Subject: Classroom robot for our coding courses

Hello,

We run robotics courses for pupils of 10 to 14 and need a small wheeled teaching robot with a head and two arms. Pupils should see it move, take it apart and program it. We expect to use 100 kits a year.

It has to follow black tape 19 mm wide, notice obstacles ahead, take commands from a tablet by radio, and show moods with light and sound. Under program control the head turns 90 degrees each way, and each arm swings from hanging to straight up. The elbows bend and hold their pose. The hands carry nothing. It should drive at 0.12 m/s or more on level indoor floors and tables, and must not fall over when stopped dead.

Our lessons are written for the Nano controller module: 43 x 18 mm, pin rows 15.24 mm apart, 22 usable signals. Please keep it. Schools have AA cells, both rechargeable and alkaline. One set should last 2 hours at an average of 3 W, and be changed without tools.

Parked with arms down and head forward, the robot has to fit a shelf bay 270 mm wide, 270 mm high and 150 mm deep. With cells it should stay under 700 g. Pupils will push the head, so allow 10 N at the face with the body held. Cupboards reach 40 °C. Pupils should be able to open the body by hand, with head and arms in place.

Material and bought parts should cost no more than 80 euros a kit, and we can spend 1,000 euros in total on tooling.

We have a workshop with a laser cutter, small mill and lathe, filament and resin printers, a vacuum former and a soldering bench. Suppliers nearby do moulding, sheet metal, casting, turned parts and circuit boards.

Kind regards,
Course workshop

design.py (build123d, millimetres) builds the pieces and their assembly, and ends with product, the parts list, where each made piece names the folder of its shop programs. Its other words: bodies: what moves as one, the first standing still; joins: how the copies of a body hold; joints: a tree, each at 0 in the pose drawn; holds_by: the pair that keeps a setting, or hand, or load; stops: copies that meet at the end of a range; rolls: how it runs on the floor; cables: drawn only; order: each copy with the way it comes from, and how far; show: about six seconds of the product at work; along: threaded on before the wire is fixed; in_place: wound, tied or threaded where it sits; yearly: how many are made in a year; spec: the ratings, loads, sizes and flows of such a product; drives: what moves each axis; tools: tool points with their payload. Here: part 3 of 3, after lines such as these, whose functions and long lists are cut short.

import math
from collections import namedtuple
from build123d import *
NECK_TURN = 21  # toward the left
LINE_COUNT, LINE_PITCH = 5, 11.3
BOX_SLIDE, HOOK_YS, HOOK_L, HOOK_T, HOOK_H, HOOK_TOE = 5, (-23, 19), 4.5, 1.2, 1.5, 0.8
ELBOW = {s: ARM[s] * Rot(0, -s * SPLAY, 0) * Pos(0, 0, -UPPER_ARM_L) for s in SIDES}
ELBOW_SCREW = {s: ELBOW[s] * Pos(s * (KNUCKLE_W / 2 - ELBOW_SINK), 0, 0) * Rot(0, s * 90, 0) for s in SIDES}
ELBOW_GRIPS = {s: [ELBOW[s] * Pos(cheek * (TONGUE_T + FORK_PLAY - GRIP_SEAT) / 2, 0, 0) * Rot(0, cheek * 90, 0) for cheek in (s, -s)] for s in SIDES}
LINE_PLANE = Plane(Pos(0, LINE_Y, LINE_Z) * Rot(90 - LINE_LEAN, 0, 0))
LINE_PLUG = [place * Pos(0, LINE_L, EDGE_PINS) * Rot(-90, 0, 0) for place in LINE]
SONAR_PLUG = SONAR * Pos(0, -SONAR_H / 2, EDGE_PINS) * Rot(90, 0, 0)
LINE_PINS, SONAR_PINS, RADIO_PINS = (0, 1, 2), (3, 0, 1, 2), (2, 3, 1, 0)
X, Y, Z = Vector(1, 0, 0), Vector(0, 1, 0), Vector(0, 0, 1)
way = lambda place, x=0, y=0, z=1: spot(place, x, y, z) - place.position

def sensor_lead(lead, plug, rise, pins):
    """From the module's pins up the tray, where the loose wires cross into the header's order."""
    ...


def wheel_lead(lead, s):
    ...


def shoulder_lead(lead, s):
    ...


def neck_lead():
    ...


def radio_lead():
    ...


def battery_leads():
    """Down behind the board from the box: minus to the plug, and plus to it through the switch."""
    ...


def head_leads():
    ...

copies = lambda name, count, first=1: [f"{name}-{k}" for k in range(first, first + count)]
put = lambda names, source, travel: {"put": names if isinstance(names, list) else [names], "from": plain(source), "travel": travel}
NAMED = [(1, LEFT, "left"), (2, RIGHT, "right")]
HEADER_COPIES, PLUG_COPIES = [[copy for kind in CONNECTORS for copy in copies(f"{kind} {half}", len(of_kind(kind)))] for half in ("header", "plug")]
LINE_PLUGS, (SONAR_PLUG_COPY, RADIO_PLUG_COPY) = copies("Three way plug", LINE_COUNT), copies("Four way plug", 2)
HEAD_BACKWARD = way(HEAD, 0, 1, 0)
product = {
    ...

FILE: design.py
    # Supply: 4 x AA through the 10 A rocker switch (the only stop) and the 10 A battery plug; 4.8 V from NiMH cells, 6 V from alkaline ones.
    # Servo rail: the supply through a resettable fuse that holds 1.6 A and trips at 2.8 A, under the 3 A of a servo's plug; 0.5 A in use, and 3.3 A
    # while all five servos start. The fuse lets that pass for seconds, and cuts a lasting stall.
    # Logic rail: a 0.75 A fuse, a diode and a step-up converter give the controller 7.2 V however far the cells sag; its regulator, or USB, gives 5 V,
    # 0.2 A for controller, radio, sensors, lamps and speaker.
    # Each servo has its own driver and potentiometer, and a three-wire lead (minus, plus, pulse): wheels D5 and D3, shoulders D6 and D4, neck D2.
    # Line sensors 1 to 5: three wires each to A3 to A7. Range sensor: four wires, trigger A1, echo A2.
    # Radio: four wires; D1 through a 10 k / 20 k divider, D0 through an NPN transistor, which A0 high turns on and which is off during a reset.
    # Head: eight wires; lamps between D7 and D8, D9 and D10, D11 and D12, each through 220 ohm on the board; speaker on D13, with 220 ohm on its pad.
    "cables": [
        *battery_leads(),
        *[w for _, s, side in NAMED for w in wheel_lead(f"{side} wheel", s) + shoulder_lead(f"{side} shoulder", s)],
        *neck_lead(),
        *[w for k, plug in enumerate(LINE_PLUG, 1) for w in sensor_lead(f"line {k}", plug, 5, LINE_PINS)],
        *sensor_lead("range", SONAR_PLUG, 9.5, SONAR_PINS),
        *radio_lead(),
        *head_leads(),
    ],
    "order": [
        {"put": ["Lower body-1"]},
        *[put([f"Line sensor board-{k}", f"Line sensor eye-{k}"], LINE_PLANE.z_dir, 15) for k in range(1, LINE_COUNT + 1)],
        put(copies("Line sensor screw", LINE_COUNT), LINE_PLANE.z_dir, 15),
        put(LINE_PLUGS, LINE_PLANE.y_dir, 15),
        put("Upper body-1", Z, 30),
        *[step for k, s, side in NAMED for step in (
            put([f"Wheel servo case-{k}", f"Wheel servo output-{k}"], -Z, 25), put(copies("Wheel servo screw", 2, 2 * k - 1), X * s, 20),
            {"group": f"{side} wheel", "steps": [{"put": [f"Wheel-{k}"]}, put(f"Tyre-{k}", X * s, 10), put(f"Wheel horn-{k}", X * -s, 10)]},
            put(f"@{side} wheel", X * s, 15), put(f"Wheel screw-{k}", X * s, 15))],
        {"put": ["Wheel lead tie-1"], "in_place": "tied"},
        put("Castor bar-1", Y, 25),
        *[put([f"Servo case-{k}", f"Servo output-{k}"], Y, 45) for k in (1, 2, 3)],
        put("Servo clamp-1", Y, 20),
        put(copies("Clamp screw", 2), Y, 20),
        {"group": "radio", "steps": [{"put": ["Radio-1"]}, put(RADIO_PLUG_COPY, X, 10)]},
        put("@radio", Y, 30),
        {"put": ["Radio tie-1"], "in_place": "tied"},
        put(["Range sensor board-1", *copies("Range sensor can", 2), *copies("Range sensor mesh", 2)], -Y, 15),
        put(copies("Range sensor screw", 4), -Y, 25),
        put(SONAR_PLUG_COPY, -Z, 8),
        put("Battery lid-1", Y, 15),  # closes the tray, in which the leads now lie
        put("Lid screw-1", Y, 15),
        {"group": "breakout", "steps": [{"put": ["Breakout board-1"]}, put(HEADER_COPIES + copies("Controller socket", 2), Y, 15)]},
        {"group": "battery", "steps": [
            {"put": ["Battery box-1", "Battery contacts-1"]}, put("Board mount-1", Y, 15), put(["Power switch-1", "Power switch rocker-1"], Y, 25), put("@breakout", Y, 30),
            put(copies("Board screw", 4), Y, 20), put(["Controller-1", "USB socket-1"], Y, 15), put(copies("Cell", 4), -Y, 25)]},
        {"put": ["@battery"], "path": [[0, 0, BOX_SLIDE], [0, 40, 0]]},
        put(PLUG_COPIES, Y, 20),
        *[step for k, s, side in NAMED for step in (
            {"group": f"{side} forearm", "steps": [{"put": [f"Forearm-{k}"]}, *[put(ring, way(place), 10) for ring, place in zip(copies("Elbow friction ring", 2, 2 * k - 1), ELBOW_GRIPS[s])]]},
            {"group": f"{side} arm", "steps": [
                {"put": [f"{side.title()} upper arm-1"]}, put(f"Servo horn-{k}", X * -s, 10), put(copies("Arm horn screw", 2, 2 * k - 1), X * -s, 15),
                put(f"@{side} forearm", way(ELBOW[s], z=-1), 20), put(f"Elbow screw-{k}", way(ELBOW_SCREW[s]), 15)]},
            put(f"@{side} arm", X * s, 20),
            put(f"Spindle screw-{k}", X * s, 40))],
        {"group": "neck", "steps": [{"put": ["Head bracket-1"]}, put("Servo horn-3", -Z, 10), put(copies("Neck horn screw", 2), -Z, 15)]},
        put("@neck", Z, 20),
        put("Spindle screw-3", Z, 45),
        {"group": "face", "steps": [{"put": ["Face shell-1"]}, put(copies("LED holder", 3), -HEAD_BACKWARD, 15), put(copies("LED", 3), HEAD_BACKWARD, 55)]},
        put("@face", -HEAD_BACKWARD, 30),
        put(copies("Head screw", 2), HEAD_BACKWARD, 15),
        {"group": "head back", "steps": [{"put": ["Head back-1"]}, put(["Speaker-1", "Speaker cone-1"], -HEAD_BACKWARD, 50),
                                         put(["Speaker resistor-1", "Resistor leads-1"], -HEAD_BACKWARD, 50)]},
        {"put": ["Head lead tie-1"], "in_place": "tied"},
        put("@head back", HEAD_BACKWARD, 30),
        put(copies("Head screw", 2, 3), HEAD_BACKWARD, 55),
        {"put": copies("Loom tie", 2), "in_place": "tied"},
        put("Front shell-1", -Y, 60),
    ],
    "show": [
        {"move": {"roll": 120, "neck": -NECK_TURN, "left shoulder": -60}, "seconds": 1.5},
        {"move": {"neck": -75}, "light": True, "seconds": 0.8},
        {"move": {"neck": 35}, "seconds": 1},
        {"move": {"neck": -NECK_TURN}, "seconds": 0.4},
        {"move": {"left shoulder": 50, "right shoulder": 110}, "seconds": 0.8},
        {"move": {"left shoulder": -30, "right shoulder": 50}, "seconds": 0.7},
        {"move": {"roll": 0, "neck": 0, "left shoulder": 0, "right shoulder": 0}, "seconds": 1.5},
    ],
    "spec": {"size": [None, None, 237], "grams": 500, "volts": 4.8, "watts": 3, "run_hours": 2},
}
